**Kick-off: speaker-head companion robot**

We are a start-up, and our first product is a desk companion for people who work or study alone. It is a penguin-like figure. Its head is a wireless loudspeaker and its arms hold the user's phone. It has no drives: the user poses it by hand and it stays as set.

We plan 50 a year. The first units must reach users this quarter, and we expect to change the shape after hearing from them. It is a mid-priced product.

What it must do:

- Hold our pilot phone, 61 × 133 × 7.5 mm, upright by its sides with the screen towards the user. With a case, the phone is up to 11.5 mm thick and weighs up to 200 g. The pose must survive taps on the screen.
- Swing each arm at least 120° up from hanging, and open the arms to release the phone.
- Turn the head at least 40° each way and nod it 5° each way.
- Play sound wirelessly or from a 3.5 mm stereo plug. It runs on 5 V through a USB-C plug and draws no more than 4 W.
- Offer something on top to flick with a finger.

Limits:

- While holding the phone, it fits a 260 × 260 mm patch of desk and is under 440 mm high.
- Without the phone, it weighs under 2 kg.
- It stands on a 10° slope facing any way, with or without the phone.
- Every control works with one finger, without the other hand steadying the figure.
- A tug on the supply lead must not topple it.
- It survives a hand pressing down with 50 N on an arm at the shoulder, and with 100 N on the head.
- It is used indoors, on a dry desk.
- We do repairs ourselves, so the electronics must come out with an ordinary screwdriver.

Processes and suppliers are open.

# The design

**What the poses and knocks ask**

The phone sits well ahead of the feet and the loudspeaker sits high, so standing up is the first problem. The second is holding a pose with no drives. The phone puts 0.2 × 9.81 / 2 = 1 N on each hand, but the pinch that holds it loads the shoulders more. The knocks are 100 N down on the head and 50 N down at a shoulder.

**Decisions**

1. **All electrics go in the head.** With the amplifier in the belly, wires would cross the neck and limit its turn. In the head, no inner wire crosses a joint; only plugged-in leads hang outside, in slack loops. The head is a cube, 122 mm over its edge beads, which takes a 78 mm driver in front and a board behind. Its inside is 108 × 97 × 109.5 mm, or 1.15 litres. The board's bay, the driver and the neck's socket leave about 0.85 litre of air.

2. **Neck and shoulders are friction balls.** The shoulders are 134 mm apart and the phone is 61 mm wide, so each hand comes 36.5 mm inward as it reaches forward. One tilted hinge could do that, but could not also open the hand to let go. A ball does both.

3. **The shoulder is sized by the pinch.** From the ball, the phone's edge lies 90 mm forward and 35 mm down, a lever of √(90² + 35²) = 97 mm. A 4.9 N pinch plus the phone asks about 0.5 N m.
   - A 150 N wave spring presses an acetal cup on a 20 mm aluminium ball, and the ball into an acetal ring.
   - The ring closes 4 mm past the equator, and this wedge roughly trebles the friction force: 3 × 0.2 × 150 N × 10 mm = 0.9 N m.
   - Play in the seats should leave about 0.8 N m, and creep about 0.7. Both are estimates to be tested.

4. **The neck repeats this with a 30 mm ball and a 70 N spring.** I expect 0.55 N m. The 0.79 kg head at 7° asks 7.75 N × 71 mm × sin 7° = 0.07 N m, plus 2 N × 20 mm = 0.04 N m for the driver's offset. Under a 100 N press the cup sinks 0.8 mm to a printed stop, which spares the spring.

5. **The hands have sprung jaws.** Rigid hands would lose their grip as soon as an arm slipped slightly, because friction does not follow up. Each jaw slides 1 mm in and 2 mm out on two coil springs and pinches with 3.7 to 5.5 N. The shoulder slips at about 0.8 N m / 97 mm = 8 N, so the jaw gives first. A rubber-lined 90° V centres edges from 7 to 13 mm thick. At friction 0.6 the pads carry 2 × 4.9 × 1.41 × 0.6 = 8.3 N, against a 2 N phone.

6. **Ballast, not longer feet.** Without ballast, and with the head nodded, the centre of mass would lie about 25 mm ahead and 190 mm up. The soles end 53 mm ahead, so the figure would fall at atan(28/190) = 8°. Soles 10 mm longer in front would just pass the 10° slope, but a push on the keys of 1.5 × 9.81 × 38 / 260 = 2 N would still tip the figure, and the mass limit allows for steel. Four plates, 0.42 kg in all, sit low at the rear. With the phone, the centre of mass is then about 4 mm ahead and 162 mm up: atan(49/162) = 17°.

7. **Controls and lead suit a light figure.** The keys take 1 N at 260 mm height, where the figure stands about 3.6 N. The power switch slides up and down, so it does not push the figure over. The supply lead is tied to a bar under the body, 10 mm above the desk and 23 mm ahead of the soles' rear ends. It comes in from the rear, and past the tie it turns back between the feet and up to the head. About 41 mm separates the centre of mass from the rear end of the soles, so a level tug to the rear topples the figure only if sole friction exceeds 41/10 = 4.1. Below that it slides. A lead that drops over a near desk edge also pulls downward. With the bar under the tail, 29 mm up and 29 mm behind the soles, a tug at 45° down would topple the figure with 1.7 × 9.81 × 41 / (29 + 29) × 1.41 = 17 N. Ahead of the rear ends, the downward pull holds the figure down instead, and at any slope it slides first unless friction exceeds 23/10 = 2.3. Dragged on by a lead that hangs straight down, it stops with the bar at the desk's edge, where the centre of mass is still 41 − 23 = 18 mm inside; a tug that also pulls away from the desk can still bring it over the edge. Against that the lead needs a coupling that parts before the soles slide, which isn't in the model yet. Room for the lead in the 10 to 12 mm there, and a tug over a desk edge, are to be tested.

8. **A propeller on a cap is the thing to flick.** It spans 126 mm and runs free on a 2 mm steel pin with a PTFE washer.

**How 50 a year are made, with the shape still moving**

Moulds would cost time, and money again at each change, so nothing needs one.

- **Nylon powder printing, PA12:** body, hatch, flippers, jaws, cube, rear panel, bay, cap and propeller. The body's walls are 2.5 mm. Hollow pieces need ways out for the powder, and most printed seats get 0.2 mm a side. Show faces are painted. The cube's mirror-effect paint does not conduct, so the radio works through it.
- **Turning:** shoulder studs and neck ball in 6061-T6, anodised; cups and rings in acetal, for smooth seats.
- **Laser cutting:** steel ballast; rubber soles, grip pads and lead seal; foam gaskets.
- **Resin printing:** the small button over the propeller.
- **Coiling:** the jaw springs, from spring steel.
- **Circuit board:** FR4, 76 × 48 mm, with keys and lamps; its radio and amplifier aren't in the model yet.
- **Bought:** driver, wave springs, USB-C inlet, line socket, switch, plugs, screws and brass inserts.

**Wires inside the cube**

The inlet feeds the switch, then the board. The line socket and the driver have their own keyed plugs. The driver's two leads pass a rubber seal in the bay's floor, with slack on both sides so that the panel lifts out.

**Building it and getting back in**

1. Glue on the soles. Pass the ballast through the belly and screw it down.
2. Stack the neck's spring, cup and ball in the body, then screw on the ring.
3. Fit sockets, switch and board to the rear panel.
4. Screw the driver into the cube from behind, lower in the bay, plug in its leads and close the panel with four M3 screws.
5. Glue on the cap, set the cube on the neck's spigot and drive one M4 screw from behind.
6. Build each arm with its jaw and ball joint, push its stud into the body and drive an M4 cross screw through the belly.
7. Snap the belly hatch shut. A notch in its lower edge takes a nail.

For repair, four screws open the cube. The hatch gives access to the arm screws and ballast.

**Check against the brief**

| Target | Verdict |
|---|---|
| Phone size, case to 11.5 mm, 200 g | Met by geometry and pinch; grip to be tested |
| Pose survives taps | To be tested, above all near the phone's top edge |
| Arm swing 120°, hands open | Met: 135° up from hanging with the arm spread; near the top it must also be twisted a little, or the head tipped |
| Head turn 40°, nod 5° | Met: 7° of nod; the ball turns without end, but a plugged-in lead must be tied with slack enough for 40° |
| Wireless and line sound | Open: driver and line socket are drawn, radio and amplifier must still be chosen and laid out; sound quality to be tested |
| 5 V, 4 W | Not shown: 5 V × (0.6 + 0.1) A = 3.5 W is a budget without the lamps; the amplifier must be limited to keep the total within 4 W |
| Something to flick | The propeller, once its blades are thickened |
| 260 × 260 mm, under 440 mm | Met: about 194 × 230 mm, 391 mm high |
| Under 2 kg | Met: 1.7 kg estimated |
| 10° slope | 17° forward with phone, 14° back when empty, atan(58/162) = 20° sideways, by estimate; a head leaned back costs 1 to 2°, one turned right round as much again, and the cost of hanging arms must be worked out; if less than 10° is left, the ballast must move forward; to be tested |
| One-finger controls | Met: 1 N keys against about 3.6 N, or about 2 N with the head turned right round and no phone |
| Lead tug | Slides by calculation, with a level tug and with a steep one over a near desk edge; a fall over the edge stays open until the lead has its coupling; to be tested |
| 50 N at shoulder | Stud neck sees 50 × cos 22° × 10.6 / 71.6 = 7 MPa; printed body to be tested |
| 100 N on head | Neck stop sees at most 100 / 236 = 0.4 MPa; printed body to be tested |
| Opens with a screwdriver | Met: four screws each free the panel, board and driver; sockets come out with the panel, though changing one takes a spanner |
| First units this quarter | No moulds to wait for; dates to be confirmed |
| Mid price | Not costed; parts and labour must be priced for 50 a year |

**Weak spots still open**

- Pushing a plug in takes 5 to 20 N, but the figure stands only about 4 N there, so the other hand must steady the cube. Whether you count plugs as controls is still to be asked.
- Creep in the acetal lowers the shoulder's reserve. If too little is left, it needs a stronger spring.
- A propeller blade lifted by its tip may break at about 4 N. Its 1.8 mm thickness must grow at the root before release.

design.py (build123d, millimetres) builds the pieces and their assembly, and ends with product, the parts list, where each made piece names the folder of its shop programs. Its other words: bodies: what moves as one, the first standing still; joins: how the copies of a body hold; joints: a tree, each at 0 in the pose drawn; after: joints that move first; holds_by: the pair that keeps a setting, or hand, or load; stops: copies that meet at the end of a range; springs: their two ends; cables: drawn only; order: each copy with the way it comes from, and how far; show: about six seconds of the product at work; comes_out: pulls right out; carries: the load of its use; yearly: how many are made in a year; spec: the ratings, loads, sizes and flows of such a product; turn: leaves its place by turning; drives: what moves each axis; tools: tool points with their payload. Part 1 of 2:

FILE: design.py
"""Speaker-head penguin: a desk figure that holds a phone, posed by hand on three friction ball joints."""

import functools
import math

from build123d import *


UP = (Align.CENTER, Align.CENTER, Align.MIN)
DOWN = (Align.CENTER, Align.CENTER, Align.MAX)
SIDES = (1, -1)  # the figure's left, its right
GAP = 0.2  # a side, round what lies in a printed seat
LEAD_IN = 0.5
SEAT_PLAY = 0.04  # on the radius of a ball's seat, before its spring closes it
SPRING_PRESS = 0.2  # a wave spring is drawn so far into its cup
NECK_FLOAT, SHOULDER_FLOAT = 0.8, 0.4  # an overload moves a cup so far, to a stop that spares its spring
TAPPING = {2.2: (1.7, 2.5, 4.2, 1.8), 2.9: (2.3, 3.3, 5.5, 2.4), 4.2: (3.3, 5, 8, 3.5)}  # pilot, clearance, head, head height
MACHINE = {3: (2.5, 3.4, 5.6, 2.4), 4: (3.3, 4.5, 8, 3.1)}  # tap drill, clearance, head, head height

# Body
EGG = [(36, 10), (51, 12.5), (66, 18), (82, 29), (94, 48), (97, 70), (93, 102), (82, 137), (67, 170), (54, 190), (42, 200.5), (30, 205)]  # radius, height
BODY_TOP = EGG[-1][1]
WALL = 2.5
HOLLOW_TURN, HOLLOW_BLEND = 9, 5  # the flank hollows face a little forward
HOLLOW = [(41, 0, 106, 106), (43, 8.5, 118, 94), (53, 18.5, 127, 83), (73, 28, 128, 77), (97, 35, 125, 74), (122, 38, 118, 67),
          (147, 40, 109, 58), (170, 39, 101, 50), (187, 32, 92, 47), (196, 19, 84, 55), (198, 0, 70, 70)]  # height, half width, outer radius, floor radius
TAIL = [(57, 0, 92, 92), (59, 9, 86, 99), (66, 16, 82, 104), (77, 18, 81, 103), (90, 14, 82, 98.5), (101, 7, 85, 93), (106, 0, 88, 88)]  # width
RUNNER_X, RUNNER_W, RUNNER_L, RUNNER_H = 54.5, 25, 126, 48
RUNNER_END_R, RUNNER_SOLE_R, RUNNER_BLEND = 11, 8, 5
SOLE_W, SOLE_L, SOLE_T, SOLE_PROUD = 7, 106, 1.5, 0.5
TIE_AT, TIE_LEAN, TIE_BAR, TIE_W, TIE_T = (30, EGG[0][1]), 90, 4, 4, 1.8  # a cable tie holds the supply lead under the body, ahead of the soles' rear ends, so that a tug acts 10 above the desk and not on the head

# Belly hatch
BELLY = [(0, 52), (28, 55), (46, 64), (54, 79), (50, 96), (39, 116), (34, 131), (31, 150), (23, 162), (0, 167)]  # half width, height
HATCH_SUNK = 1
HATCH_T, HATCH_LEDGE = 2.2, 3  # the belly opens, to reach the studs' screws and the counterweight
HATCH_HOOKS = [(49.5, -63, 82), (28, -56, 141)]  # the catching corner of each lug
HATCH_HOOK_W, HATCH_HOOK_T, HATCH_RAMP = 8, 1.6, 50  # the hatch comes off with about 20 N
PRY_W, PRY_H = 8, 1.5  # a nail or blade gets behind its lower edge
BARB, BARB_L = 1, 3  # every snap hook catches by 0.8

# Counterweight
WEIGHT_L, WEIGHT_H, WEIGHT_T, WEIGHT_COUNT = 86, 36, 4.76, 4
WEIGHT_Y, WEIGHT_Z, WEIGHT_PITCH, WEIGHT_PILOT = 76, 64, 50, 14.5

# Shoulders
SHOULDER = (67, -18, 168)  # centre of the left ball
STUD_RISE = 22
ARM_TOE, ARM_SWING = 26, 67  # as posed: turned in, and forward from hanging
SHOULDER_BALL, STUD_NECK, STUD_COVE, STUD_D, STUD_L, STUD_CROSS = 20, 9, 3, 12, 58, 51  # lengths from the ball's centre
STUD_TUBE, STUD_BORE, STUD_BORE_L, STUD_PAD, BRIDGE_L, BRIDGE_H = 19, 12.2, 58.5, 10.5, 27, 22
SHOULDER_RING = dict(ball=SHOULDER_BALL, d=38, t=4.5, wrap=4, pitch=30, screw=2.2, bore=4.763, seat=2.5)
SHOULDER_CUP = dict(ball=SHOULDER_BALL, d=22, rim=3.5, back=8.6, hole=14, edge=0.3)
SHOULDER_SPRING = dict(bore=20, turns=7, wide=2.4, t=0.41, high=4.1)

# Flippers: along x from the ball, z outward
FLIPPER = [(-22, 0, 0, 0), (-19, 15, -4, 7), (-9, 26, -4.5, 15), (7, 31, -3, 20), (27, 30, 0.5, 22), (50, 26.5, -1, 21.5),
           (72, 23, -6, 19), (92, 19.5, -9.5, 16), (108, 14.5, -9.5, 11.5), (118, 8, -5.5, 5.5), (121, 0, 0, 0)]  # place, half width, inner face, outer face
FLIPPER_WALL, FLIPPER_ROOM, VENT = 2, (22, 84), 4.5
PHONE_W, PHONE_H, PHONE_T, PHONE_EDGE, PHONE_Y, PHONE_Z = 61, 133, 7.5, 2, -108, 140

# Hands: depths count from the phone's edge into the hand
PALM, PALM_AT, PALM_BLEND = (15, 12.5, 10), (0, 1.5, 5.5), 3  # the swelling round the hand's hole: half length, half width, height
JAW_Z, JAW_L, JAW_W, JAW_R, JAW_LIP, JAW_BACK = 133, 24, 16, 5, 3.5, 10  # a sprung jaw lies in each palm
JAW_IN, JAW_OUT, JAW_ROCK = 1, 2, 0.5  # its travel each way from as drawn, and the play at its ends, by which it lies flat on the phone's edge
JAW_HOLE = 8  # the hole in the jaw, in which the head of its screw lies
JAW_SCREW = dict(d=4, long=6, head=7, high=3, thread=7)  # shoulder screw 4 x 6, M3
JAW_SPRING = dict(wire=0.35, outer=4.5, active_coils=7, free_length=17, fitted_length=9)  # two in each jaw: 3.7 N at first touch, 4.9 as drawn, 5.5 at the stop
JAW_SPRING_PITCH, JAW_SPRING_HOLE, JAW_SPRING_SUNK = 16, 5, 1
VEE_DEEP, VEE_FLOOR = 2.4, 1.2  # a rubber-lined V of 90 degrees centres any edge from 7 to 13 thick, and keeps it from pitching
PAD_L, PAD_W, PAD_T, PAD_R, PAD_FROM, PAD_NOTCH = 22, 6.5, 1, 4, 2, 3.3  # its lining begins so far from the middle, and is notched for the screw's head
GROOVE_W, GROOVE_DEEP = 14, 2.5  # the hand clears the phone above and below the jaw
POCKET_DEEP = JAW_BACK + JAW_IN
SPRING_TOP = POCKET_DEEP + JAW_SPRING_SUNK - JAW_SPRING["fitted_length"]

# Neck
NECK_Z, NECK_BALL, NECK_FLAT = 197, 30, 14
SPIGOT_D, SPIGOT_TOP, SPIGOT_ROOF, SPIGOT_CROSS, SPIGOT_PAD = 18, 28, 3, 18, 13  # one M4 cross screw, driven from behind, draws the spigot against its socket
SPIGOT_TAPPED = 14
PEG_AT, PEG_D, PEG_L, PEG_HOLE, PEG_DRILLED = 5, 2.8, 3, 3.3, 4  # a peg in the socket lines the cross holes up
NECK_RING = dict(ball=NECK_BALL, d=55, t=7.8, wrap=6, pitch=45, screw=2.9, bore=6.35, seat=4.8)
NECK_CUP = dict(ball=NECK_BALL, d=35, rim=6, back=14.2, hole=18, edge=0.3)
NECK_SPRING = dict(bore=35, turns=3, wide=3.2, t=0.36, high=3.9)
NECK_TILT = 7

# Speaker cube: half sizes from its centre
HEAD_Z = 268
CUBE, FACE = 61, 59  # over the edge beads, over the faces
CORNER_AT, CORNER_R = 42, 24
BEAD_L, BEAD_EDGE, BEAD_CHAMFER = 102, 53.5, 0.8
DISH, DISH_R = 52, 12
COVER_DISH, FRONT_DISH = (2, 6), (4.5, 11)  # depth, width of the blend
ROOM, ROOM_R, FLOOR_T, BAFFLE, RIM, RIB_H = 54, 6, 3.5, 9, 12, 7  # the front wall and the rear rim end so far below their faces
WINDOW_W, WINDOW_H, WINDOW_R = 86, 80, 12  # the driver goes in through the back
PANEL_W, PANEL_H, PANEL_R, PANEL_T, PANEL_PLAY, PANEL_PITCH = 100, 94, 7, 3, 0.3, (90, 84)  # four screws draw the rear panel and the bay's flange down on a hard seat
GASKET_W, GASKET_T, GASKET_SQUEEZED = 3.5, 3, 2  # soft EPDM sponge, 20 kPa as squeezed

# Driver
MOUTH_D, MOUTH_LIP, MOUTH_DEEP = 66, 3, 14.5
CONE_DEEP, DUST_CAP_D, DUST_CAP_H = 10, 22, 2.5
DRIVER_W, DRIVER_PITCH, DRIVER_HOLE, DRIVER_SHEET, DRIVER_RIM, BASKET = 78, 63, 4, 0.8, 72, 20
MAGNET_D, MAGNET_T, MAGNET_HOLE, POLE_PLATE = 50, 8, 22, 3
DRIVER_GASKET_D, DRIVER_GASKET_HOLE, DRIVER_GASKET_T, DRIVER_GASKET_SQUEEZED = DRIVER_W + 1, DRIVER_RIM + 0.5, 3, 2
DRIVER_TAGS = [(x, -32, -BASKET - 1.25) for x in (-3, 3)]
INSERT_D, INSERT_L, INSERT_HOLE = 4, 6, 8

# Board and rear panel, as seen from behind
BOARD_L, BOARD_W, BOARD_T, BOARD_R, BOARD_Y, BOARD_STAND = 76, 48, 1.6, 2, 10, 7.5
BOARD_HOLE, BOARD_HOLES = 3.2, [(x, y) for x in (-33.5, 33.5) for y in (-19.5, 19.5)]
KEYS, KEY_PINS, KEY_H, KEY_TRAVEL = [(x, -18) for x in (-12, 0, 12)], (6.5, 4.5), 13, 0.25
KEY_NAMES = ("pair", "softer", "louder")  # each takes 1 N; with the heaviest phone the figure stands 3.6 N there
LAMPS, LAMP_PINS = [(-31, y) for y in (9, 0, -9)], 2.54
HEADERS = {"Supply": (-23, -18, 2, 2.5), "Line": (23, -18, 4, 2), "Speaker": (31, 0, 2, 2)}  # x, y, pins, pitch: JST XH and PH
JST = {2.5: (4.9, 5.75, 7, 9.8, 1), 2: (3.9, 4.5, 6, 8, 0.75)}  # by pitch: length beyond the pins, width, height, height with the plug, hole
SWITCH_AT, INLET_AT, JACK_AT = (-25, -27), (0, -27), (25, -27)
SWITCH_CUT, THIN_WALL, SWITCH_KNOB, SWITCH_TRAVEL = (13.7, 8.6), 1.5, 4, 4  # the switch slides up and down, so that the finger doesn't push the figure over
SWITCH_TABS, INLET_TAGS = [(0, 0), (5, 0)], [(-2.5, 0), (2.5, 0)]
JACK_TAGS = [(-3, 3.2), (-2, -5), (2, -5), (3, 3.2)]  # the plug's contact, left, sleeve, right
INLET_DEEP, INLET_TAG_L = 14, 4.5
WIRE = 1.3
BAY_DEEP, BAY_WALL = 38, 2  # a shut tub parts the board and the holes for keys, lamps and sockets from the loudspeaker's air
LEAD_AT, LEAD_HOLE, LEAD_PITCH = (-25, 25), 6, 2.6
SEAL_D, SEAL_T, SEAL_HOLE, SEAL_SUNK = 12, 1.5, 1.1, 0.6  # seals and grips the loudspeaker's leads

# Cap and propeller
CAP_Z = HEAD_Z + FACE - COVER_DISH[0]
CAP_R, CAP_SINK, CAP_SEAMS, CAP_SEAM_R, CAP_BAND = 45.5, 2, 7, 0.45, 5
CAP_WALL, CAP_LAP, CAP_KEY = 2, 4, 3  # the cap is glued over a keyed collar on the cube
STEM_D, STEM_TOP = 6.4, 54
PIN_D, PIN_L, PIN_IN, PIN_HOLE, PIN_DRILLED, WASHER_T = 2, 20, 9, 2.1, 9.5, 0.3  # the pin is glued with a shim in the hub's play
HUB_D, HUB_H, HUB_BORE, HUB_PLAY = 10.5, 7, 2.3, 0.3
BLADE = [(4, 3), (18, 4.7), (36, 5.5), (53, 4.5), (63, 0)]  # radius, half width
BLADE_T, BLADE_PITCH, BLADE_BLEND = 1.8, 15, 0.5
BUTTON_D, BUTTON_H = 7, 4.8
HUB_Z = CAP_Z + STEM_TOP + WASHER_T
BUTTON_Z = HUB_Z + HUB_H + HUB_PLAY
PIN_Z = CAP_Z + STEM_TOP - PIN_IN


# ---- Places

def stud_place(side):
    """At the ball's centre, z outward along the stud, y to the rear."""
    return Pos(side * SHOULDER[0], *SHOULDER[1:]) * Rot(0, side * (90 - STUD_RISE), 0)


def flipper_place(side):
    hanging = Location(Plane(origin=(0, 0, 0), x_dir=(0, 0, -1), z_dir=(side, 0, 0)))
    return Pos(stud_place(side).position) * Rot(0, 0, -side * ARM_TOE) * Rot(0, -side * STUD_RISE, 0) * Rot(-ARM_SWING, 0, 0) * hanging


def jaw_place(side):
    """On the phone's edge, x along it, z into the hand."""
    return Pos(side * PHONE_W / 2, PHONE_Y, JAW_Z) * Rot(0, side * 90, 0)


def radial(turn):
    """x up, z outward at that angle round the body."""
    return Plane(origin=(0, 0, 0), x_dir=(0, 0, 1), z_dir=Vector(1, 0, 0).rotate(Axis.Z, turn))


def circle_of_three(pitch, start=60):
    return [Vector(pitch / 2, 0, 0).rotate(Axis.Z, start + 120 * k) for k in range(3)]


FACES = {"front": Rot(90, 0, 0), "rear": Rot(0, 0, 180) * Rot(90, 0, 0), "left": Rot(0, 90, 0), "right": Rot(0, -90, 0), "top": Rot(0, 0, 0), "bottom": Rot(180, 0, 0)}
FACES = {name: turn * Pos(0, 0, FACE) for name, turn in FACES.items()}  # z outward, from the cube's face
DRIVER_SCREWS = [(x * DRIVER_PITCH / 2, y * DRIVER_PITCH / 2) for x in SIDES for y in SIDES]
PANEL_SCREWS = [(x * PANEL_PITCH[0] / 2, y * PANEL_PITCH[1] / 2) for x in SIDES for y in SIDES]
HEAD_SCREW = Pos(0, SPIGOT_PAD, SPIGOT_CROSS) * Rot(-90, 0, 0)  # from the neck's centre
JAW_SPRINGS = [(side * JAW_SPRING_PITCH / 2, 0) for side in SIDES]
FLANKS = [Rot(0, 0, turn) * Pos(0, PAD_FROM, VEE_DEEP - PAD_FROM) * Rot(-45, 0, 0) for turn in (0, 180)]  # the pads' faces in a jaw, y up the flank
COVER_BACK = -COVER_DISH[0] - PANEL_T
SEAT = COVER_BACK - BAY_WALL


# ---- Shapes that several pieces share

def pod(rows, fullness, grow=0):
    """A smooth closed body along x through rows of (x, half width, one face, the other face). Fullness 2 gives elliptical sections."""
    last, steps, points = len(rows) - 1, 24, 20
    rails = [Edge.make_spline([(row[0], row[1], row[k]) for row in rows], parameters=list(range(last + 1))) for k in (2, 3)]
    sections = []
    for step in range(steps + 1):
        t = min(max(step / steps, 0.012), 0.988)
        near, far = (Vector(rail.geom_adaptor().Value(t * last)) for rail in rails)
        swell = grow * math.sqrt(math.sin(math.pi * t))
        x, wide, deep = near.X - grow * math.cos(math.pi * t) ** 5, near.Y + swell, (far.Z - near.Z) / 2 + math.copysign(1, far.Z - near.Z) * swell
        ring = []
        for k in range(points):
            u, v = math.sin(math.tau * k / points), -math.cos(math.tau * k / points)
            reach = (abs(u) ** fullness + abs(v) ** fullness) ** (-1 / fullness)
            ring.append((x, wide * reach * u, (near.Z + far.Z) / 2 + deep * reach * v))
        sections.append(Wire([Edge.make_spline(ring, periodic=True, parameters=list(range(points + 1)))]))
    return Solid.make_loft(sections)


def inside(rows, wall):
    """The rows of the pod that hollows another."""
    start, end = rows[0][0], rows[-1][0]
    return [(x + wall * (start + end - 2 * x) / (end - start), *((wide - wall, near + wall, far - wall) if wide else (0, near, far))) for x, wide, near, far in rows]


@functools.cache
def egg(inset=0):
    """The body's form, inset by so much all round."""
    line = Edge.make_spline([Vector(p) for p in EGG])
    points = [Vector(p) + line.tangent_at(Vector(p)).rotate(Axis.Z, 90) * inset for p in EGG]
    with BuildPart() as form:
        with BuildSketch(Plane.YZ):
            with BuildLine():
                Spline(*points)
                Polyline(points[-1], (0, points[-1].Y), (0, points[0].Y), points[0])
            make_face()
        revolve(axis=Axis.Z)
    return form.part


def hollows(grow=0):
    scoop = pod(HOLLOW, 2.8, grow)
    return [radial(-HOLLOW_TURN) * scoop, radial(180 + HOLLOW_TURN) * scoop]


def runners(inset=0):
    with BuildPart() as pair:
        with BuildSketch(Plane.XY.offset(SOLE_PROUD + inset)):
            with GridLocations(2 * RUNNER_X, 0, 2, 1):
                RectangleRounded(RUNNER_W - 2 * inset, RUNNER_L - 2 * inset, RUNNER_END_R - inset)
        extrude(amount=RUNNER_H - inset)
        fillet(pair.edges().group_by(Axis.Z)[0], RUNNER_SOLE_R - inset)
    return pair.part


def belly(grow=0):
    """The hatch's outline, drawn out through the front of the body."""
    line = Edge.make_spline([Vector(p) for p in BELLY + [(-x, z) for x, z in BELLY[-2:0:-1]]], periodic=True)
    with BuildPart() as prism:
        with BuildSketch(Plane.XZ.offset(30)):
            with BuildLine():
                Spline(*[line @ (k / 36) + (line % (k / 36)).rotate(Axis.Z, -90) * grow for k in range(36)], periodic=True)
            make_face()
        extrude(amount=80)
    return prism.part


def window(grow=0):
    """Width, height and corner radius of the cube's rear opening, grown all round."""
    return WINDOW_W + 2 * grow, WINDOW_H + 2 * grow, WINDOW_R + grow


def dish(deep, blend):
    """What a face of the cube is sunk by."""
    radius = (blend**2 + deep**2) / (2 * deep)
    half = DISH - blend + radius
    with BuildPart() as hollow:
        with BuildSketch(Plane.XY.offset(-deep)):
            RectangleRounded(2 * half, 2 * half, DISH_R - blend + radius)
        extrude(amount=radius + 1)
        fillet(hollow.edges().group_by(Axis.Z)[0], radius)
        split(bisect_by=Plane.XY.offset(0.5), keep=Keep.BOTTOM)
    return hollow.part


def hook_outline(root, catch, face, thick, ramp):
    """A snap hook that runs from root to catch along the first axis, with its barb beyond face on the second. It lets go over a ramp of so many degrees."""
    way, out = math.copysign(1, catch - root), math.copysign(1, face)
    back, tip = face - out * thick, catch + way * BARB_L
    crest = catch + way * BARB / math.tan(math.radians(ramp))
    return [(root, back), (root, face), (catch, face), (crest, face + out * BARB), (crest + way * 0.3, face + out * BARB), (tip, face - out * 0.3), (tip, back)]


def outline(points):
    face = Face(Wire.make_polygon(points))
    return face if face.normal_at().Z > 0 else -face


def flat_ring(d, hole, thick):
    with BuildPart() as ring:
        with BuildSketch():
            Circle(d / 2)
            Circle(hole / 2, mode=Mode.SUBTRACT)
        extrude(amount=thick)
    return ring.part


# ---- Body

def make_body():
    with BuildPart() as ledge:
        add(belly(HATCH_LEDGE + 1))
        add(egg(HATCH_SUNK + HATCH_T + WALL), mode=Mode.SUBTRACT)
    with BuildPart() as hatch_seat:
        add(belly())
        add(egg(HATCH_SUNK + HATCH_T + 0.05), mode=Mode.SUBTRACT)
    spring_floor = NECK_Z - NECK_CUP["back"] - NECK_SPRING["high"]
    neck_screws = [p + (0, 0, NECK_Z) for p in circle_of_three(NECK_RING["pitch"], 90)]
    weight_screws = [Pos(side * WEIGHT_PITCH / 2, WEIGHT_Y, WEIGHT_Z) * Rot(90, 0, 0) for side in SIDES]
    cross_screws = [stud_place(side) * Pos(0, -STUD_PAD, -STUD_CROSS) * Rot(90, 0, 0) for side in SIDES]
    tie = Pos(0, *TIE_AT) * Rot(-TIE_LEAN, 0, 0)  # z along the lead
    with BuildPart() as room:
        add(egg(WALL))
        add(hollows(WALL), mode=Mode.SUBTRACT)
        add(runners(WALL))
        add(radial(90) * pod(inside(TAIL, WALL), 2.4))
        add(ledge.part, mode=Mode.SUBTRACT)
        with Locations((0, 0, NECK_Z - WALL)):  # neck socket
            Cylinder(NECK_RING["d"] / 2 + WALL, 20, align=UP, mode=Mode.SUBTRACT)
        with Locations((0, 0, spring_floor - WALL)):
            Cylinder(NECK_CUP["d"] / 2 + WALL + GAP, 20, align=UP, mode=Mode.SUBTRACT)
        with Locations(*neck_screws):
            Cylinder(4, 12, align=DOWN, mode=Mode.SUBTRACT)
        with Locations(*[stud_place(side) * Pos(0, 0, -5) for side in SIDES]):  # tubes for the shoulder studs
            Cylinder(STUD_TUBE / 2, STUD_L - 2, align=DOWN, mode=Mode.SUBTRACT)
        with BuildSketch(Plane.XZ.offset(-SHOULDER[1])):  # a bridge joins the two tubes
            with Locations((0, (stud_place(1) * Pos(0, 0, -STUD_L)).position.Z - 1)):
                RectangleRounded(BRIDGE_L, BRIDGE_H, 3)
                Circle(5, mode=Mode.SUBTRACT)
        extrude(amount=STUD_TUBE / 2 + 0.5, both=True, mode=Mode.SUBTRACT)
        with Locations(*cross_screws):
            Cylinder(5.5, 6, align=DOWN, mode=Mode.SUBTRACT)
        with Locations(*weight_screws):
            Cylinder(6, 25, align=DOWN, mode=Mode.SUBTRACT)
        with Locations(tie):
            Cylinder(TIE_BAR + TIE_T + WALL, TIE_W + 2 * WALL, mode=Mode.SUBTRACT)
    with BuildPart() as lugs:  # for the hatch's hooks
        for x, y, z in HATCH_HOOKS:
            with GridLocations(2 * x + 6, 0, 2, 1), Locations((0, y, z)):
                Box(6, 30, HATCH_HOOK_W + 4, align=(Align.CENTER, Align.MAX, Align.CENTER))
        add(egg(HATCH_SUNK + HATCH_T + 1), mode=Mode.INTERSECT)
    with BuildPart() as body:
        add(egg())
        add(hollows(), mode=Mode.SUBTRACT)
        fillet([edge for edge in body.edges() if abs(edge.center().X) > 20], HOLLOW_BLEND)
        add(runners())
        fillet(body.edges(Select.NEW), RUNNER_BLEND)
        add(radial(90) * pod(TAIL, 2.4))
        add(room.part, mode=Mode.SUBTRACT)
        add(hatch_seat.part, mode=Mode.SUBTRACT)
        add(belly(-HATCH_LEDGE) - egg(12), mode=Mode.SUBTRACT)
        add(lugs.part)
        with Locations((0, -BELLY[0][1], BELLY[0][1] + GAP)):  # the ledge stops short behind the hatch's notch
            Box(PRY_W, 2 * BELLY[0][1], 2 * HATCH_LEDGE, align=UP, mode=Mode.SUBTRACT)
        with BuildSketch(Plane(tie)):  # the cable tie's way round its bar
            Circle(TIE_BAR + TIE_T)
            Circle(TIE_BAR, mode=Mode.SUBTRACT)
        extrude(amount=TIE_W / 2, both=True, mode=Mode.SUBTRACT)
        with BuildSketch(Plane.XY.offset(SOLE_T)):
            with GridLocations(2 * RUNNER_X, 0, 2, 1):
                SlotOverall(SOLE_L + 2 * GAP, SOLE_W + 2 * GAP, rotation=90)
        extrude(amount=-SOLE_T, mode=Mode.SUBTRACT)
        with Locations((0, 0, BODY_TOP)):
            CounterSinkHole(NECK_RING["d"] / 2 + GAP, NECK_RING["d"] / 2 + GAP + LEAD_IN, BODY_TOP - NECK_Z, 90)
        with Locations((0, 0, NECK_Z)):
            CounterSinkHole(NECK_CUP["d"] / 2 + GAP, NECK_CUP["d"] / 2 + GAP + LEAD_IN, NECK_Z - spring_floor, 90)
        with Locations((0, 0, spring_floor)):  # the cup's stop, inside the spring
            Cylinder(NECK_CUP["hole"] / 2 + 3.5, NECK_SPRING["high"] - NECK_FLOAT, align=UP)
            Cylinder(NECK_CUP["hole"] / 2, 12, mode=Mode.SUBTRACT)
        with Locations(*neck_screws):
            Cylinder(TAPPING[2.9][0] / 2, 10, align=DOWN, mode=Mode.SUBTRACT)
        with Locations(*[stud_place(side) for side in SIDES]):
            Cylinder(STUD_BORE / 2, STUD_BORE_L, align=DOWN, mode=Mode.SUBTRACT)
            with Locations((0, 0, -13)):
                Cone(STUD_D / 2, STUD_D / 2 + 2.5, 6, align=DOWN, mode=Mode.SUBTRACT)  # lead-in
        with Locations(*cross_screws):
            Cylinder(MACHINE[4][1] / 2, 2 * STUD_PAD + 1, align=DOWN, mode=Mode.SUBTRACT)
        with Locations(*weight_screws):
            Cylinder(TAPPING[4.2][0] / 2, WEIGHT_PILOT, align=DOWN, mode=Mode.SUBTRACT)
    return body.part


def make_belly_hatch():
    with BuildPart() as hatch:
        add(belly(-1.5 * GAP))
        add(egg(HATCH_SUNK + HATCH_T), mode=Mode.SUBTRACT)
        for x, y, z in HATCH_HOOKS:
            with BuildSketch(Plane(origin=(0, 0, z), x_dir=(0, 1, 0), z_dir=(0, 0, 1))):
                add([outline(hook_outline(-100, y - 0.1, side * (x - GAP), HATCH_HOOK_T, HATCH_RAMP)) for side in SIDES])
            extrude(amount=HATCH_HOOK_W / 2, both=True)
        add(egg(HATCH_SUNK), mode=Mode.INTERSECT)
        with BuildSketch(Plane.XZ):  # pry notch
            with Locations(BELLY[0]):
                SlotOverall(PRY_W, 2 * PRY_H)
        extrude(amount=100, mode=Mode.SUBTRACT)
    return hatch.part


def make_sole():
    with BuildPart() as sole:
        with BuildSketch():
            SlotOverall(SOLE_L, SOLE_W)
        extrude(amount=SOLE_T)
    return sole.part


def make_counterweight():
    with BuildPart() as weight:
        with BuildSketch():
            SlotOverall(WEIGHT_L, WEIGHT_H)
            with GridLocations(WEIGHT_PITCH, 0, 2, 1):
                Circle(TAPPING[4.2][1] / 2, mode=Mode.SUBTRACT)
        extrude(amount=WEIGHT_T)
    return weight.part


# ---- Ball joints: each piece but the wave spring has its origin at the ball's centre

def ball_ring(ball, d, t, wrap, pitch, screw, bore, seat):
    """Holds the ball from beyond its equator, on the +z side."""
    with BuildPart() as ring:
        Cylinder(d / 2, t, align=UP)
        chamfer(ring.edges().filter_by(GeomType.CIRCLE), LEAD_IN)
        Sphere(ball / 2 + SEAT_PLAY, mode=Mode.SUBTRACT)
        mouth = math.sqrt((ball / 2 + SEAT_PLAY) ** 2 - wrap**2)
        with Locations((0, 0, wrap)):
            Cone(mouth, mouth + t - wrap, t - wrap, align=UP, mode=Mode.SUBTRACT)
        with Locations(*[p + (0, 0, t) for p in circle_of_three(pitch, 0)]):
            CounterBoreHole(TAPPING[screw][1] / 2, bore / 2, t - seat)
    return ring.part


def ball_cup(ball, d, rim, back, hole, edge):
    """Is pressed on the ball from the +z side."""
    with BuildPart() as cup:
        with Locations((0, 0, rim)):
            Cylinder(d / 2, back - rim, align=UP)
        chamfer(cup.edges().filter_by(GeomType.CIRCLE), edge)
        Sphere(ball / 2 + SEAT_PLAY, mode=Mode.SUBTRACT)
        Hole(hole / 2, back)
    return cup.part


def make_shoulder_ring():
    return ball_ring(**SHOULDER_RING)


def make_shoulder_cup():
    return ball_cup(**SHOULDER_CUP)


def make_neck_ring():
    return ball_ring(**NECK_RING)


def make_neck_cup():
    return ball_cup(**NECK_CUP)


def stud_cove():
    """Radius and z of the cove's centre, of its end on the ball and of its end on the shank."""
    r = STUD_NECK / 2 + STUD_COVE
    centre = Vector(r, -math.sqrt((SHOULDER_BALL / 2 + STUD_COVE) ** 2 - r**2))
    return centre, centre.normalized() * SHOULDER_BALL / 2, Vector(STUD_D / 2, centre.Y - math.sqrt(STUD_COVE**2 - (r - STUD_D / 2) ** 2))


def make_shoulder_stud():
    centre, on_ball, on_shank = stud_cove()
    with BuildPart() as stud:
        with BuildSketch(Plane.XZ):
            with BuildLine():
                ThreePointArc((0, SHOULDER_BALL / 2), (SHOULDER_BALL / 2, 0), on_ball)
                ThreePointArc(on_ball, (STUD_NECK / 2, centre.Y), on_shank)
                Polyline(on_shank, (STUD_D / 2, LEAD_IN - STUD_L), (STUD_D / 2 - LEAD_IN, -STUD_L), (0, -STUD_L), (0, SHOULDER_BALL / 2))
            make_face()
        revolve(axis=Axis.Z)
        with Locations(Pos(0, 0, -STUD_CROSS) * Rot(90, 0, 0)):
            Hole(2)  # M4
    return stud.part


def make_neck_ball():
    with BuildPart() as ball:
        Sphere(NECK_BALL / 2)
        Cylinder(SPIGOT_D / 2, SPIGOT_TOP, align=UP)
        chamfer(ball.edges().group_by(Axis.Z)[-1], LEAD_IN)
        split(bisect_by=Plane.XY.offset(-NECK_FLAT))
        with Locations(HEAD_SCREW * Pos(0, 0, SPIGOT_D / 2 - SPIGOT_PAD)):
            Cylinder(2, SPIGOT_TAPPED, align=DOWN, mode=Mode.SUBTRACT)  # M4
            Hole(MACHINE[4][0] / 2)
        with Locations((PEG_AT, 0, SPIGOT_TOP)):
            Cylinder(PEG_HOLE / 2, PEG_DRILLED, align=DOWN, mode=Mode.SUBTRACT)
    return ball.part


def wave_spring(bore, turns, wide, t, high):
    """Turns of flat wire, crest on crest, with three and a half waves in each."""
    waves, steps, play = 3.5, 42, 0.03
    rise = (high + SPRING_PRESS + play) / turns
    heights = []
    for k in range(turns * steps + 1):
        turn, part = divmod(k / steps, 1)
        climb = min(turn + (1 - math.cos(math.tau * waves * max(part - 1 + 0.5 / waves, 0))) / 2, turns - 1)  # each turn climbs in its last half wave
        heights.append(rise * climb + (rise - t - play) * (1 - math.cos(math.tau * waves * k / steps)) / 2 - SPRING_PRESS)
    rims = [Edge.make_spline([Vector(r, 0, z).rotate(Axis.Z, 360 * k / steps) for k, z in enumerate(heights)], parameters=list(range(len(heights)))) for r in (bore / 2 - 0.4 - wide, bore / 2 - 0.4)]
    with BuildPart() as spring:
        extrude(Face.make_surface_from_curves(*rims), amount=t, dir=(0, 0, 1))
    return spring.part


# ---- Flippers

@functools.cache
def make_left_flipper():
    hand = flipper_place(1).inverse() * jaw_place(1)
    pocket_floor = hand * Pos(0, 0, POCKET_DEEP)
    with BuildPart() as room:
        add(pod(inside(FLIPPER, FLIPPER_WALL), 2.8))
        split(bisect_by=Plane.YZ.offset(FLIPPER_ROOM[0]))
        split(bisect_by=Plane.YZ.offset(FLIPPER_ROOM[1]), keep=Keep.BOTTOM)
    with BuildPart() as palm:
        Sphere(1)
        scale(by=PALM)
    with BuildPart() as flipper:
        add(pod(FLIPPER, 2.8))
        with Locations(hand * Pos(PALM_AT)):
            add(palm.part)
        fillet(flipper.edges(Select.NEW), PALM_BLEND)
        add(room.part, mode=Mode.SUBTRACT)
        Cylinder(SHOULDER_RING["d"] / 2 + GAP, 10, align=DOWN, mode=Mode.SUBTRACT)
        with Locations(Rot(180, 0, 0)):
            CounterSinkHole(SHOULDER_CUP["d"] / 2 + GAP, SHOULDER_CUP["d"] / 2 + GAP + LEAD_IN, SHOULDER_CUP["back"] + SHOULDER_FLOAT, 90)
        Cylinder(SHOULDER_SPRING["bore"] / 2, SHOULDER_CUP["back"] + SHOULDER_SPRING["high"], align=UP, mode=Mode.SUBTRACT)
        with Locations(*circle_of_three(SHOULDER_RING["pitch"])):
            Cylinder(TAPPING[2.2][0] / 2, 7.6, align=UP, mode=Mode.SUBTRACT)
        with Locations(hand * Pos(0, 0, GROOVE_DEEP)):
            Box(2 * JAW_L, GROOVE_W, 10, align=DOWN, mode=Mode.SUBTRACT)
        with BuildSketch(Plane(pocket_floor)):  # guides the jaw
            RectangleRounded(JAW_L + 2 * JAW_ROCK, JAW_W + 2 * GAP, JAW_R + GAP)
        extrude(amount=-2 * POCKET_DEEP, mode=Mode.SUBTRACT)
        with Locations(pocket_floor):
            Cylinder(INSERT_D / 2, INSERT_HOLE, align=UP, mode=Mode.SUBTRACT)
            with Locations(*JAW_SPRINGS):
                Cylinder(JAW_SPRING_HOLE / 2, JAW_SPRING_SUNK, align=UP, mode=Mode.SUBTRACT)
        with Locations(Pos(0, 0, 5) * Rot(0, 90, 0)):  # ways out for the powder
            Cylinder(VENT / 2, FLIPPER_ROOM[0] + 2, align=UP, mode=Mode.SUBTRACT)
        with Locations(Pos((pocket_floor * Pos(0, 0, -VENT)).position) * Rot(0, -90, 0)):
            Cylinder(VENT / 2, 24, align=UP, mode=Mode.SUBTRACT)
    return flipper.part


def make_right_flipper():
    with BuildPart() as flipper:
        add(make_left_flipper())
        mirror(about=Plane.XZ, mode=Mode.REPLACE)
    return flipper.part


def make_grip_jaw():
    seat = VEE_DEEP + PAD_T * math.sqrt(2)  # where the flanks would meet under the rubber
    with BuildPart() as jaw:
        with BuildSketch(Plane.XY.offset(-JAW_LIP)):
            RectangleRounded(JAW_L, JAW_W, JAW_R)
        extrude(amount=JAW_LIP + JAW_BACK)
        chamfer(jaw.edges().group_by(Axis.Z)[-1], LEAD_IN)
        with BuildSketch(Plane.YZ):
            add(outline([(-JAW_W, seat - JAW_W), (VEE_FLOOR - seat, VEE_FLOOR), (seat - VEE_FLOOR, VEE_FLOOR), (JAW_W, seat - JAW_W)]))
        extrude(amount=JAW_L, both=True, mode=Mode.SUBTRACT)
        with Locations(Pos(0, 0, -JAW_LIP) * Rot(180, 0, 0)):
            CounterBoreHole(JAW_SCREW["d"] / 2 + JAW_ROCK + GAP, JAW_HOLE / 2, JAW_LIP + POCKET_DEEP - JAW_SCREW["long"] + JAW_OUT)
        with Locations(*[(*at, SPRING_TOP) for at in JAW_SPRINGS]):
            Cylinder(JAW_SPRING_HOLE / 2, JAW_BACK, align=UP, mode=Mode.SUBTRACT)
    return jaw.part


def make_grip_pad():
    with BuildPart() as pad:
        with BuildSketch() as strip:
            Rectangle(PAD_L, PAD_W, align=(Align.CENTER, Align.MIN))
            fillet(strip.vertices().group_by(Axis.Y)[-1], PAD_R)
            Circle(PAD_NOTCH, mode=Mode.SUBTRACT)
        extrude(amount=PAD_T)
    return pad.part


def make_jaw_spring():
    return flat_ring(JAW_SPRING["outer"], JAW_SPRING["outer"] - 2 * JAW_SPRING["wire"], JAW_SPRING["fitted_length"])


def make_phone():
    with BuildPart() as phone:
        with BuildSketch(Plane.XZ):
            RectangleRounded(PHONE_W, PHONE_H, 6)
        extrude(amount=PHONE_T / 2, both=True)
        fillet(phone.edges().filter_by(Plane.XZ), PHONE_EDGE)
    return phone.part


# ---- Speaker cube

def make_cube_frame():
    """The whole cube but its back, in one airtight piece."""
    front, rear, top, ball = FACES["front"], FACES["rear"], FACES["top"], Pos(0, 0, NECK_Z - HEAD_Z)
    driver_screws = [front * Pos(x, y, -MOUTH_DEEP) for x, y in DRIVER_SCREWS]
    panel_screws = [rear * Pos(x, y, SEAT) for x, y in PANEL_SCREWS]
    collar = CAP_R - CAP_WALL - 3 * GAP
    with BuildPart() as field:  # what lies between the beads of one face
        Box(2 * BEAD_EDGE, 2 * BEAD_EDGE, CUBE - FACE - BEAD_CHAMFER, align=UP)
        extrude(field.faces().sort_by(Axis.Z)[-1], amount=2 * BEAD_CHAMFER, taper=-45)
        with GridLocations(BEAD_L + 10, BEAD_L + 10, 2, 2):
            Box(10, 10, 3, align=UP)
    with BuildPart() as room:
        with Locations((0, BAFFLE - FACE, FLOOR_T - FACE)):
            Box(2 * ROOM, 2 * FACE - BAFFLE - RIM, ROOM + FACE - FLOOR_T, align=(Align.CENTER, Align.MIN, Align.MIN))
        fillet(room.edges().filter_by(Axis.Y), ROOM_R)
        with Locations(front):  # the seat of the driver's gasket
            Cylinder(DRIVER_GASKET_D / 2, MOUTH_DEEP - DRIVER_GASKET_SQUEEZED, align=DOWN, mode=Mode.SUBTRACT)
        with Locations(*driver_screws):
            Cylinder(INSERT_D + 0.5, MOUTH_DEEP, align=UP, mode=Mode.SUBTRACT)
        with Locations(*panel_screws):
            Cylinder(INSERT_D + 0.5, INSERT_HOLE + 2, align=DOWN, mode=Mode.SUBTRACT)
        with Locations((0, 0, -FACE)):  # ribs, the neck's socket, and the tunnel to its screw
            Box(2 * FACE, FLOOR_T, FLOOR_T + RIB_H, align=UP, mode=Mode.SUBTRACT)
            Box(FLOOR_T, 2 * FACE, FLOOR_T + RIB_H, align=UP, mode=Mode.SUBTRACT)
        with Locations(ball):
            Cylinder(SPIGOT_PAD + 1, SPIGOT_TOP + SPIGOT_ROOF, align=UP, mode=Mode.SUBTRACT)
        with Locations(ball * HEAD_SCREW * Pos(0, 0, -SPIGOT_PAD)):
            Cylinder(MACHINE[4][2] / 2 + WALL, FACE, align=UP, mode=Mode.SUBTRACT)
    with BuildPart() as cube:
        Box(*[2 * (CORNER_AT + CORNER_R)] * 3)
        fillet(cube.edges(), CORNER_R)
        Box(*[2 * CUBE] * 3, mode=Mode.INTERSECT)
        with Locations(*FACES.values()):
            add(field.part, mode=Mode.SUBTRACT)
        with Locations(FACES["left"], FACES["right"], top, rear):
            add(dish(*COVER_DISH), mode=Mode.SUBTRACT)
        with Locations(front):
            add(dish(*FRONT_DISH), mode=Mode.SUBTRACT)
            Cylinder(MOUTH_D / 2, MOUTH_DEEP, align=DOWN, mode=Mode.SUBTRACT)
        fillet(cube.edges().filter_by(GeomType.CIRCLE).filter_by(lambda edge: abs(edge.radius - MOUTH_D / 2) < 0.01).sort_by(Axis.Y)[0], MOUTH_LIP)
        add(room.part, mode=Mode.SUBTRACT)
        for sizes, deep in (((PANEL_W + 2 * PANEL_PLAY, PANEL_H + 2 * PANEL_PLAY, PANEL_R + PANEL_PLAY), -SEAT), (window(GASKET_W + GAP), GASKET_SQUEEZED - SEAT), (window(), RIM)):
            with BuildSketch(Plane(rear)):  # the panel's seat, the gasket's rebate, the opening
                RectangleRounded(*sizes)
            extrude(amount=-deep, mode=Mode.SUBTRACT)
        with Locations(*driver_screws, *[place * Rot(180, 0, 0) for place in panel_screws]):
            Cylinder(INSERT_D / 2, INSERT_HOLE, align=UP, mode=Mode.SUBTRACT)
        with BuildSketch(Plane(top).offset(-COVER_DISH[0])):  # the cap's collar
            Circle(collar)
            Circle(collar - CAP_WALL, mode=Mode.SUBTRACT)
            Rectangle(CAP_KEY + 2 * GAP, CAP_R, align=(Align.CENTER, Align.MIN), mode=Mode.SUBTRACT)
        extrude(amount=CAP_LAP)
        with Locations(FACES["bottom"]):
            CounterSinkHole(SPIGOT_D / 2 + GAP, SPIGOT_D / 2 + GAP + LEAD_IN, FACE + ball.position.Z + SPIGOT_TOP, 90)
        with Locations(ball * Pos(PEG_AT, 0, SPIGOT_TOP)):
            Cone(PEG_D / 2 - GAP, PEG_D / 2, PEG_L, align=DOWN)
        with Locations(ball * HEAD_SCREW):
            Cylinder(MACHINE[4][1] / 2, SPIGOT_PAD, align=DOWN, mode=Mode.SUBTRACT)
            Cylinder(MACHINE[4][2] / 2 + PANEL_PLAY, CUBE, align=UP, mode=Mode.SUBTRACT)
    return cube.part


def make_board_bay():
    with BuildPart() as bay:
        with BuildSketch(Plane.XY.offset(SEAT)):
            RectangleRounded(*window(-PANEL_PLAY))
        extrude(amount=-SEAT - BAY_DEEP - BAY_WALL)
        chamfer(bay.edges().group_by(Axis.Z)[0], 2 * LEAD_IN)
        with BuildSketch(Plane.XY.offset(SEAT)):
            RectangleRounded(PANEL_W, PANEL_H, PANEL_R)
            with Locations(*PANEL_SCREWS):
                Circle(MACHINE[3][1] / 2 + GAP, mode=Mode.SUBTRACT)
        extrude(amount=BAY_WALL)
        with BuildSketch():
            RectangleRounded(*window(-PANEL_PLAY - BAY_WALL))
        extrude(amount=-BAY_DEEP, mode=Mode.SUBTRACT)
        with Locations((*LEAD_AT, -BAY_DEEP)):
            CounterBoreHole(LEAD_HOLE / 2, SEAL_D / 2 + GAP, SEAL_SUNK, BAY_WALL)
    return bay.part


def make_rear_panel():
    thin = -COVER_DISH[0] - THIN_WALL
    with BuildPart() as panel:
        with BuildSketch(Plane.XY.offset(COVER_BACK)):
            RectangleRounded(PANEL_W, PANEL_H, PANEL_R)
        extrude(amount=PANEL_T)
        chamfer(panel.edges().filter_by(Plane.XY), LEAD_IN)
        with Locations(*[(x, y + BOARD_Y, COVER_BACK) for x, y in BOARD_HOLES]):
            Cylinder(3.5, BOARD_STAND, align=DOWN)
            with Locations((0, 0, -BOARD_STAND)):
                Cylinder(TAPPING[2.9][0] / 2, BOARD_STAND + 1.2, align=UP, mode=Mode.SUBTRACT)
        with BuildSketch():
            with Locations(*PANEL_SCREWS):
                Circle(MACHINE[3][1] / 2 + GAP)
            with Locations(*[(x, y + BOARD_Y) for x, y in KEYS]):
                Circle(2.2)
            with Locations(*[(x, y + BOARD_Y) for x, y in LAMPS]):
                Circle(2.75)
            with Locations(SWITCH_AT):
                Rectangle(*SWITCH_CUT, rotation=90)
            with Locations(JACK_AT):
                Circle(3.15)  # 3.5 mm jack socket, M6 neck
        extrude(amount=COVER_BACK, mode=Mode.SUBTRACT)
        with BuildSketch():  # USB-C socket, M12 neck with two flats
            with Locations(INLET_AT):
                Circle(6.15)
                Rectangle(13, 11.3, mode=Mode.INTERSECT)
        extrude(amount=COVER_BACK, mode=Mode.SUBTRACT)
        with BuildSketch(Plane.XY.offset(thin)):  # the wall is thinned for the switch's catches, and keys the jack socket
            with Locations(SWITCH_AT):
                RectangleRounded(SWITCH_CUT[0] + 5, SWITCH_CUT[1] + 4, 1, rotation=90)
            with Locations((JACK_AT[0], JACK_AT[1] - 0.75)):
                Rectangle(9 + 2 * GAP, 10.5 + 2 * GAP)
        extrude(amount=-PANEL_T, mode=Mode.SUBTRACT)
    return panel.part


def make_panel_gasket():
    with BuildPart() as gasket:
        with BuildSketch():
            RectangleRounded(*window(GASKET_W))
            RectangleRounded(*window(), mode=Mode.SUBTRACT)
        extrude(amount=GASKET_T)
    return gasket.part


def make_driver_gasket():
    return flat_ring(DRIVER_GASKET_D, DRIVER_GASKET_HOLE, DRIVER_GASKET_T)


def make_lead_seal():
    with BuildPart() as seal:
        with BuildSketch():
            Circle(SEAL_D / 2)
            with GridLocations(LEAD_PITCH, 0, 2, 1):
                Circle(SEAL_HOLE / 2, mode=Mode.SUBTRACT)
        extrude(amount=SEAL_T)
    return seal.part


def header_pins(x, y, pins, pitch):
    return [(x + pitch * (k - (pins - 1) / 2), y) for k in range(pins)]


def make_board():
    with BuildPart() as board:
        with BuildSketch():
            RectangleRounded(BOARD_L, BOARD_W, BOARD_R)
            with Locations(*BOARD_HOLES):
                Circle(BOARD_HOLE / 2, mode=Mode.SUBTRACT)
            with Locations(*KEYS), GridLocations(*KEY_PINS, 2, 2):
                Circle(0.55, mode=Mode.SUBTRACT)
            with Locations(*LAMPS), GridLocations(LAMP_PINS, 0, 2, 1):
                Circle(0.45, mode=Mode.SUBTRACT)
            for x, y, pins, pitch in HEADERS.values():
                with Locations(*header_pins(x, y, pins, pitch)):
                    Circle(JST[pitch][-1] / 2, mode=Mode.SUBTRACT)
        extrude(amount=BOARD_T)
    return board.part


# ---- Cap and propeller

def make_cap():
    with BuildPart() as seam:
        with BuildSketch(Plane.XY.offset(-CAP_SINK)):
            with Locations((0, CAP_R)):
                Circle(CAP_SEAM_R)
        revolve(axis=Axis((0, 0, -CAP_SINK), (1, 0, 0)), revolution_arc=87)
    with BuildPart() as room:
        with Locations((0, 0, -CAP_SINK)):
            Sphere(CAP_R - CAP_WALL)
        with Locations((0, CAP_R - CAP_WALL, 0)):
            Box(CAP_KEY, 2 * CAP_KEY, 2 * CAP_LAP, mode=Mode.SUBTRACT)
        with Locations((0, 0, CAP_R - 8)):
            Cylinder(STEM_D, 10, align=UP, mode=Mode.SUBTRACT)
    with BuildPart() as cap:
        with Locations((0, 0, -CAP_SINK)):
            Sphere(CAP_R)
        with Locations((0, 0, CAP_BAND)):
            Torus(math.sqrt(CAP_R**2 - (CAP_BAND + CAP_SINK) ** 2) + 0.15, CAP_SEAM_R, mode=Mode.SUBTRACT)
        with PolarLocations(0, CAP_SEAMS):
            add(seam.part, mode=Mode.SUBTRACT)
        Cylinder(STEM_D / 2, STEM_TOP, align=UP)
        add(room.part, mode=Mode.SUBTRACT)
        split(bisect_by=Plane.XY)
        with Locations((0, 0, STEM_TOP)):
            Cylinder(PIN_HOLE / 2, PIN_DRILLED, align=DOWN, mode=Mode.SUBTRACT)
    return cap.part


def make_propeller():
    with BuildPart() as blade:
        with BuildSketch():
            with BuildLine():
                Spline(*[(x, -wide) for x, wide in BLADE], *BLADE[-2::-1])
                Line(BLADE[0], (BLADE[0][0], -BLADE[0][1]))
            make_face()
        extrude(amount=BLADE_T / 2, both=True)
        fillet(blade.edges().filter_by(GeomType.BSPLINE), BLADE_T / 3)
    with BuildPart() as propeller:
        Cylinder(HUB_D / 2, HUB_H, align=UP)
        fillet(propeller.edges().filter_by(GeomType.CIRCLE), 1.3)
        with PolarLocations(0, 2), Locations(Pos(0, 0, HUB_H / 2) * Rot(BLADE_PITCH, 0, 0)):
            add(blade.part)
        fillet(propeller.edges(Select.NEW), BLADE_BLEND)
        Hole(HUB_BORE / 2)
    return propeller.part


def make_button():
    with BuildPart() as button:
        Cylinder(BUTTON_D / 2, BUTTON_H - BUTTON_D / 2, align=UP)
        with Locations((0, 0, BUTTON_H - BUTTON_D / 2)):
            Sphere(BUTTON_D / 2, arc_size1=0, align=UP)
        Cylinder(PIN_HOLE / 2, PIN_Z + PIN_L - BUTTON_Z, align=UP, mode=Mode.SUBTRACT)
    return button.part


# ---- Bought parts

def pan_screw(d, length):
    head, high = (TAPPING | MACHINE)[d][2:]
    with BuildPart() as screw:
        Cylinder(head / 2, high, align=UP)
        fillet(screw.edges().group_by(Axis.Z)[-1], high / 2)
        Cylinder(d / 2, length, align=DOWN)
        chamfer(screw.edges().group_by(Axis.Z)[0], *((0.8 * d, 0.4 * d) if d in TAPPING else (0.12 * d,)))
        with BuildSketch(Plane.XY.offset(high)):
            Rectangle(head / 2, d / 5)
            Rectangle(d / 5, head / 2)
        extrude(amount=-0.6 * high, mode=Mode.SUBTRACT)
    return screw.part


def shoulder_screw(d, long, head, high, thread):
    with BuildPart() as screw:
        with Locations((0, 0, long)):
            Cylinder(head / 2, high, align=UP)
        chamfer(screw.edges().group_by(Axis.Z)[-1], 0.3)
        Cylinder(d / 2, long, align=UP)
        Cylinder(1.5, thread, align=DOWN)
        chamfer(screw.edges().group_by(Axis.Z)[0], 0.3)
        with BuildSketch(Plane.XY.offset(long + high)):
            RegularPolygon(1, 6, major_radius=False)
        extrude(amount=-high / 2, mode=Mode.SUBTRACT)
    return screw.part


def make_insert():
    with BuildPart() as insert:
        Cylinder(INSERT_D / 2, INSERT_L, align=DOWN)
        Hole(1.5)
    return insert.part


def make_propeller_pin():
    with BuildPart() as pin:
        Cylinder(PIN_D / 2, PIN_L, align=UP)
        chamfer(pin.edges().filter_by(GeomType.CIRCLE), 0.2)
    return pin.part

def make_driver_basket():
    rim, floor = DRIVER_RIM / 2, MAGNET_D / 2 + 3
    with BuildPart() as basket:
        with BuildSketch(Plane.XZ):
            add(outline([(0, -BASKET), (floor, -BASKET), (rim + DRIVER_SHEET, 0), (rim + DRIVER_SHEET, DRIVER_SHEET), (rim, DRIVER_SHEET), (floor - DRIVER_SHEET, DRIVER_SHEET - BASKET), (0, DRIVER_SHEET - BASKET)]))
        revolve(axis=Axis.Z)
        with PolarLocations((rim + floor) / 2, 4), Locations((0, 0, -BASKET / 2)):
            Box(14, 30, BASKET / 2, mode=Mode.SUBTRACT)  # windows behind the cone
        with BuildSketch():
            Circle(DRIVER_W / 2)
            SlotCenterToCenter(DRIVER_PITCH * math.sqrt(2), 2.5 * DRIVER_HOLE, rotation=45)
            SlotCenterToCenter(DRIVER_PITCH * math.sqrt(2), 2.5 * DRIVER_HOLE, rotation=-45)
            Circle(rim, mode=Mode.SUBTRACT)
            with Locations(*DRIVER_SCREWS):
                Circle(DRIVER_HOLE / 2, mode=Mode.SUBTRACT)
        extrude(amount=DRIVER_SHEET)
        with Locations((0, 0, -BASKET), (0, 0, -BASKET - POLE_PLATE - MAGNET_T)):
            Cylinder(MAGNET_D / 2 - 1, POLE_PLATE, align=DOWN)
        with Locations((0, 0, -BASKET)):
            Cylinder(MAGNET_HOLE / 2 - 2, 2 * POLE_PLATE + MAGNET_T, align=DOWN)  # pole piece
    return basket.part


def make_driver_magnet():
    with BuildPart() as magnet:
        with Locations((0, 0, -BASKET - POLE_PLATE)):
            Cylinder(MAGNET_D / 2, MAGNET_T, align=DOWN)
            Hole(MAGNET_HOLE / 2)
        chamfer(magnet.edges().filter_by(GeomType.CIRCLE), 0.5)
    return magnet.part


def make_driver_cone():
    """Surround, cone and dust cap, with the coil's former and the spider behind."""
    rim, edge, neck, skin = DRIVER_RIM / 2, MOUTH_D / 2, DUST_CAP_D / 2, 0.5
    top, low = DRIVER_SHEET, DRIVER_SHEET - CONE_DEEP
    front = [(rim, top), (rim - 1, top - 0.8), (edge + 1, top - 0.8), (edge, top), (neck, low), (neck, low + DUST_CAP_H), (0, low + DUST_CAP_H)]
    back = [(0, low + DUST_CAP_H - 1.5), (neck - skin - 1, low + DUST_CAP_H - 1.5), (neck - skin - 1, 2 - BASKET), (neck - 1, 2 - BASKET), (neck - 1, 4 - BASKET),
            (MAGNET_D / 2 + 3, 4 - BASKET), (MAGNET_D / 2 + 3, 4 + skin - BASKET), (neck - 1, 4 + skin - BASKET), (neck - 1, low - 1), *[(r, z - skin) for r, z in front[3:0:-1]], (rim, top - skin)]
    with BuildPart() as cone:
        with BuildSketch(Plane.XZ) as section:
            add(outline(front + back))
            fillet(section.vertices().sort_by_distance((neck, low + DUST_CAP_H))[0], 1.5)
        revolve(axis=Axis.Z)
    return cone.part


def make_driver_terminals():
    with BuildPart() as terminals:
        with Locations((0, 1 - MAGNET_D / 2 - 0.1, -BASKET)):
            Box(10, 2.8, 1, align=(Align.CENTER, Align.MAX, Align.MAX))
        with Locations(*DRIVER_TAGS):
            Box(2.4, 7.5, 0.5, align=(Align.CENTER, Align.MIN, Align.CENTER))
    return terminals.part


def make_key_body():
    with BuildPart() as key:
        Box(6, 6, 3.5, align=UP)
        with GridLocations(*KEY_PINS, 2, 2):
            Box(0.6, 0.6, 1.3, align=UP)
            Box(0.6, 0.6, 3.5, align=DOWN)
        with Locations((0, 0, 3.5)):
            Cylinder(1.85, 1.3, align=DOWN, mode=Mode.SUBTRACT)
    return key.part


def make_key_button():
    with BuildPart() as button:
        with Locations((0, 0, KEY_H)):
            Cylinder(1.75, KEY_H - 2.7, align=DOWN)
        chamfer(button.edges().group_by(Axis.Z)[-1], 0.15)
    return button.part


def make_lamp():
    with BuildPart() as lamp:
        Cylinder(2.9, 1, align=UP)
        Cylinder(2.5, 8.6, align=UP)
        fillet(lamp.edges().group_by(Axis.Z)[-1], 2.45)
        with GridLocations(LAMP_PINS, 0, 2, 1):
            Box(0.5, 0.5, 4, align=DOWN)
    return lamp.part


def header(pins, pitch):
    ends, wide, high = JST[pitch][:3]
    with BuildPart() as shroud:
        Box(pitch * (pins - 1) + ends, wide, high, align=UP)
        with Locations((0, 0, 1)):
            Box(pitch * (pins - 1) + ends - 1, wide - 1, high, align=UP, mode=Mode.SUBTRACT)
            with Locations((0, wide / 2, 1)):
                Box(1.6, 2, high, align=UP, mode=Mode.SUBTRACT)  # keyway
        with Locations(*header_pins(0, 0, pins, pitch)):
            Cylinder(0.3, 3.4, align=DOWN)
    return shroud.part


def plug(pins, pitch):
    ends, wide, high, mated = JST[pitch][:4]
    with BuildPart() as housing:
        with Locations((0, 0, 1)):
            Box(pitch * (pins - 1) + ends - 1.1, wide - 1.1, mated - 1, align=UP)
            with Locations((0, wide / 2 - 0.5, 1.2)):
                Box(1.4, 0.8, high - 1, align=UP)  # key
        with Locations(*[(*pin, mated) for pin in header_pins(0, 0, pins, pitch)]):
            Box(1.5, 1.5, 2, align=DOWN, mode=Mode.SUBTRACT)
    return housing.part


def make_inlet_body():
    with BuildPart() as inlet:
        Cylinder(6, INLET_DEEP, align=DOWN)
        Box(12, 11, 2 * INLET_DEEP, mode=Mode.INTERSECT)
        Cylinder(6.9, 2, align=UP)
        chamfer(inlet.edges().group_by(Axis.Z)[-1], 0.5)
        with BuildSketch(Plane.XY.offset(2)):
            SlotOverall(8.34, 2.56)  # takes a USB-C plug
        extrude(amount=-6.2, mode=Mode.SUBTRACT)
    return inlet.part


def make_inlet_contacts():
    with BuildPart() as contacts:
        with Locations((0, 0, -4.2)):
            Box(6.7, 0.7, 4.5, align=UP)
        with Locations(*[(*tag, -INLET_DEEP) for tag in INLET_TAGS]):
            Box(2.2, 0.4, INLET_TAG_L, align=DOWN)
    return contacts.part


def panel_nut(flats, thread, thick):
    with BuildPart() as nut:
        with BuildSketch():
            RegularPolygon(flats / 2, 6, major_radius=False, rotation=30)
            Circle(thread / 2 + 0.02, mode=Mode.SUBTRACT)
        extrude(amount=thick)
    return nut.part


def make_jack_body():
    with BuildPart() as jack:
        with Locations((0, -0.75, 0)):
            Box(9, 10.5, 10, align=DOWN)
        chamfer(jack.edges().filter_by(Axis.Z), 0.5)
        Cylinder(3, 4.5, align=UP)
        with Locations((0, 0, 4.5)):
            CounterSinkHole(1.8, 2.1, 14, 90)  # takes a 3.5 mm stereo plug
        with Locations(*[(*tag, -10) for tag in JACK_TAGS]):
            Box(1.2, 0.3, 3.5, align=DOWN)
    return jack.part


def make_switch_housing():
    with BuildPart() as housing:
        with BuildSketch():
            RectangleRounded(15, 10.5, 1)
        extrude(amount=1.5)
        chamfer(housing.edges().group_by(Axis.Z)[-1], 0.5)
        Box(13.2, 8.2, 10.5, align=DOWN)
        with BuildSketch(Plane.XZ):  # catches
            add(outline([(6.55, -0.8), (7.3, -2.4), (6.55, -6.8)]))
            mirror(about=Plane.YZ)
        extrude(amount=1.9, both=True)
        with Locations((0, 0, -1)):
            Box(SWITCH_KNOB + SWITCH_TRAVEL + GAP, SWITCH_KNOB + GAP, 3, align=UP, mode=Mode.SUBTRACT)
        with Locations(*[(*tab, -10.5) for tab in SWITCH_TABS]):
            Box(0.8, 2.8, 6, align=DOWN)
    return housing.part


def make_switch_slider():
    with BuildPart() as slider:
        with Locations((0, 0, -0.95)):
            Box(SWITCH_KNOB, SWITCH_KNOB, 7.5, align=UP)
        chamfer(slider.edges().group_by(Axis.Z)[-1], 0.4)
    return slider.part


# ---- Assembly

head = Pos(0, 0, HEAD_Z)
neck = Pos(0, 0, NECK_Z)
over = Rot(180, 0, 0)
front, rear = head * FACES["front"], head * FACES["rear"]
driver = front * Pos(0, 0, -MOUTH_DEEP - DRIVER_SHEET)
board = rear * Pos(0, BOARD_Y, COVER_BACK - BOARD_STAND - BOARD_T)
keys = [board * Pos(x, y, BOARD_T) for x, y in KEYS]
lamps = [board * Pos(x, y, BOARD_T) for x, y in LAMPS]
headers = {name: board * Pos(x, y, 0) * Rot(0, 180, 0) for name, (x, y, pins, pitch) in HEADERS.items()}
switch = rear * Pos(*SWITCH_AT, -COVER_DISH[0]) * Rot(0, 0, -90)
inlet = rear * Pos(*INLET_AT, -COVER_DISH[0])
jack = rear * Pos(*JACK_AT, -COVER_DISH[0] - THIN_WALL)
seal = rear * Pos(*LEAD_AT, -BAY_DEEP - SEAL_SUNK)
flippers = [flipper_place(side) for side in SIDES]
jaws = [jaw_place(side) for side in SIDES]
shoulder_rings = [place * Rot(0, 180, 0) for place in flippers]
neck_ring = neck * Rot(0, 0, 90)

if __name__ == "__main__":
    sole, weight, stud, ring, cup = make_sole(), make_counterweight(), make_shoulder_stud(), make_shoulder_ring(), make_shoulder_cup()
    jaw, pad, jaw_spring, jaw_screw = make_grip_jaw(), make_grip_pad(), make_jaw_spring(), shoulder_screw(**JAW_SCREW)
    insert, key_body, key_button, lamp = make_insert(), make_key_body(), make_key_button(), make_lamp()
    shoulder_spring = wave_spring(**SHOULDER_SPRING)
    weight_screw, stud_screw, ring_screw, neck_screw = pan_screw(4.2, 32), pan_screw(4, 16), pan_screw(2.2, 9.5), pan_screw(2.9, 13)
    panel_screw, driver_screw, board_screw = pan_screw(3, 10), pan_screw(3, 6), pan_screw(2.9, 9.5)
    assembly = Compound(children=[
        Pos(0, 0, 0) * make_body(),  # Body-1
        Pos(0, 0, 0) * make_belly_hatch(),  # Belly hatch-1
        *[Pos(side * RUNNER_X, 0, 0) * Rot(0, 0, 90) * sole for side in SIDES],  # Sole
        *[Pos(0, WEIGHT_Y - k * WEIGHT_T, WEIGHT_Z) * Rot(90, 0, 0) * weight for k in range(WEIGHT_COUNT)],  # Counterweight
        *[Pos(side * WEIGHT_PITCH / 2, WEIGHT_Y - WEIGHT_COUNT * WEIGHT_T, WEIGHT_Z) * Rot(90, 0, 0) * weight_screw for side in SIDES],  # Weight screw
        *[stud_place(side) * stud for side in SIDES],  # Shoulder stud
        *[stud_place(side) * Pos(0, -STUD_PAD, -STUD_CROSS) * Rot(90, 0, 0) * stud_screw for side in SIDES],  # Stud screw
        flippers[0] * make_left_flipper(),  # Left flipper-1
        flippers[1] * make_right_flipper(),  # Right flipper-1
        *[place * Pos(0, 0, SHOULDER_CUP["back"]) * shoulder_spring for place in flippers],  # Shoulder wave spring
        *[place * cup for place in flippers],  # Shoulder cup
        *[place * ring for place in shoulder_rings],  # Shoulder ring
        *[place * Pos(p + (0, 0, SHOULDER_RING["seat"])) * ring_screw for place in shoulder_rings for p in circle_of_three(SHOULDER_RING["pitch"], 0)],  # Shoulder screw
        *[place * jaw for place in jaws],  # Grip jaw
        *[place * flank * pad for place in jaws for flank in FLANKS],  # Grip pad
        *[place * Pos(*at, SPRING_TOP) * jaw_spring for place in jaws for at in JAW_SPRINGS],  # Jaw spring
        *[place * Pos(0, 0, POCKET_DEEP) * over * insert for place in jaws],  # Jaw insert
        *[place * Pos(0, 0, POCKET_DEEP) * over * jaw_screw for place in jaws],  # Jaw screw
        Pos(0, PHONE_Y, PHONE_Z) * make_phone(),  # Phone-1
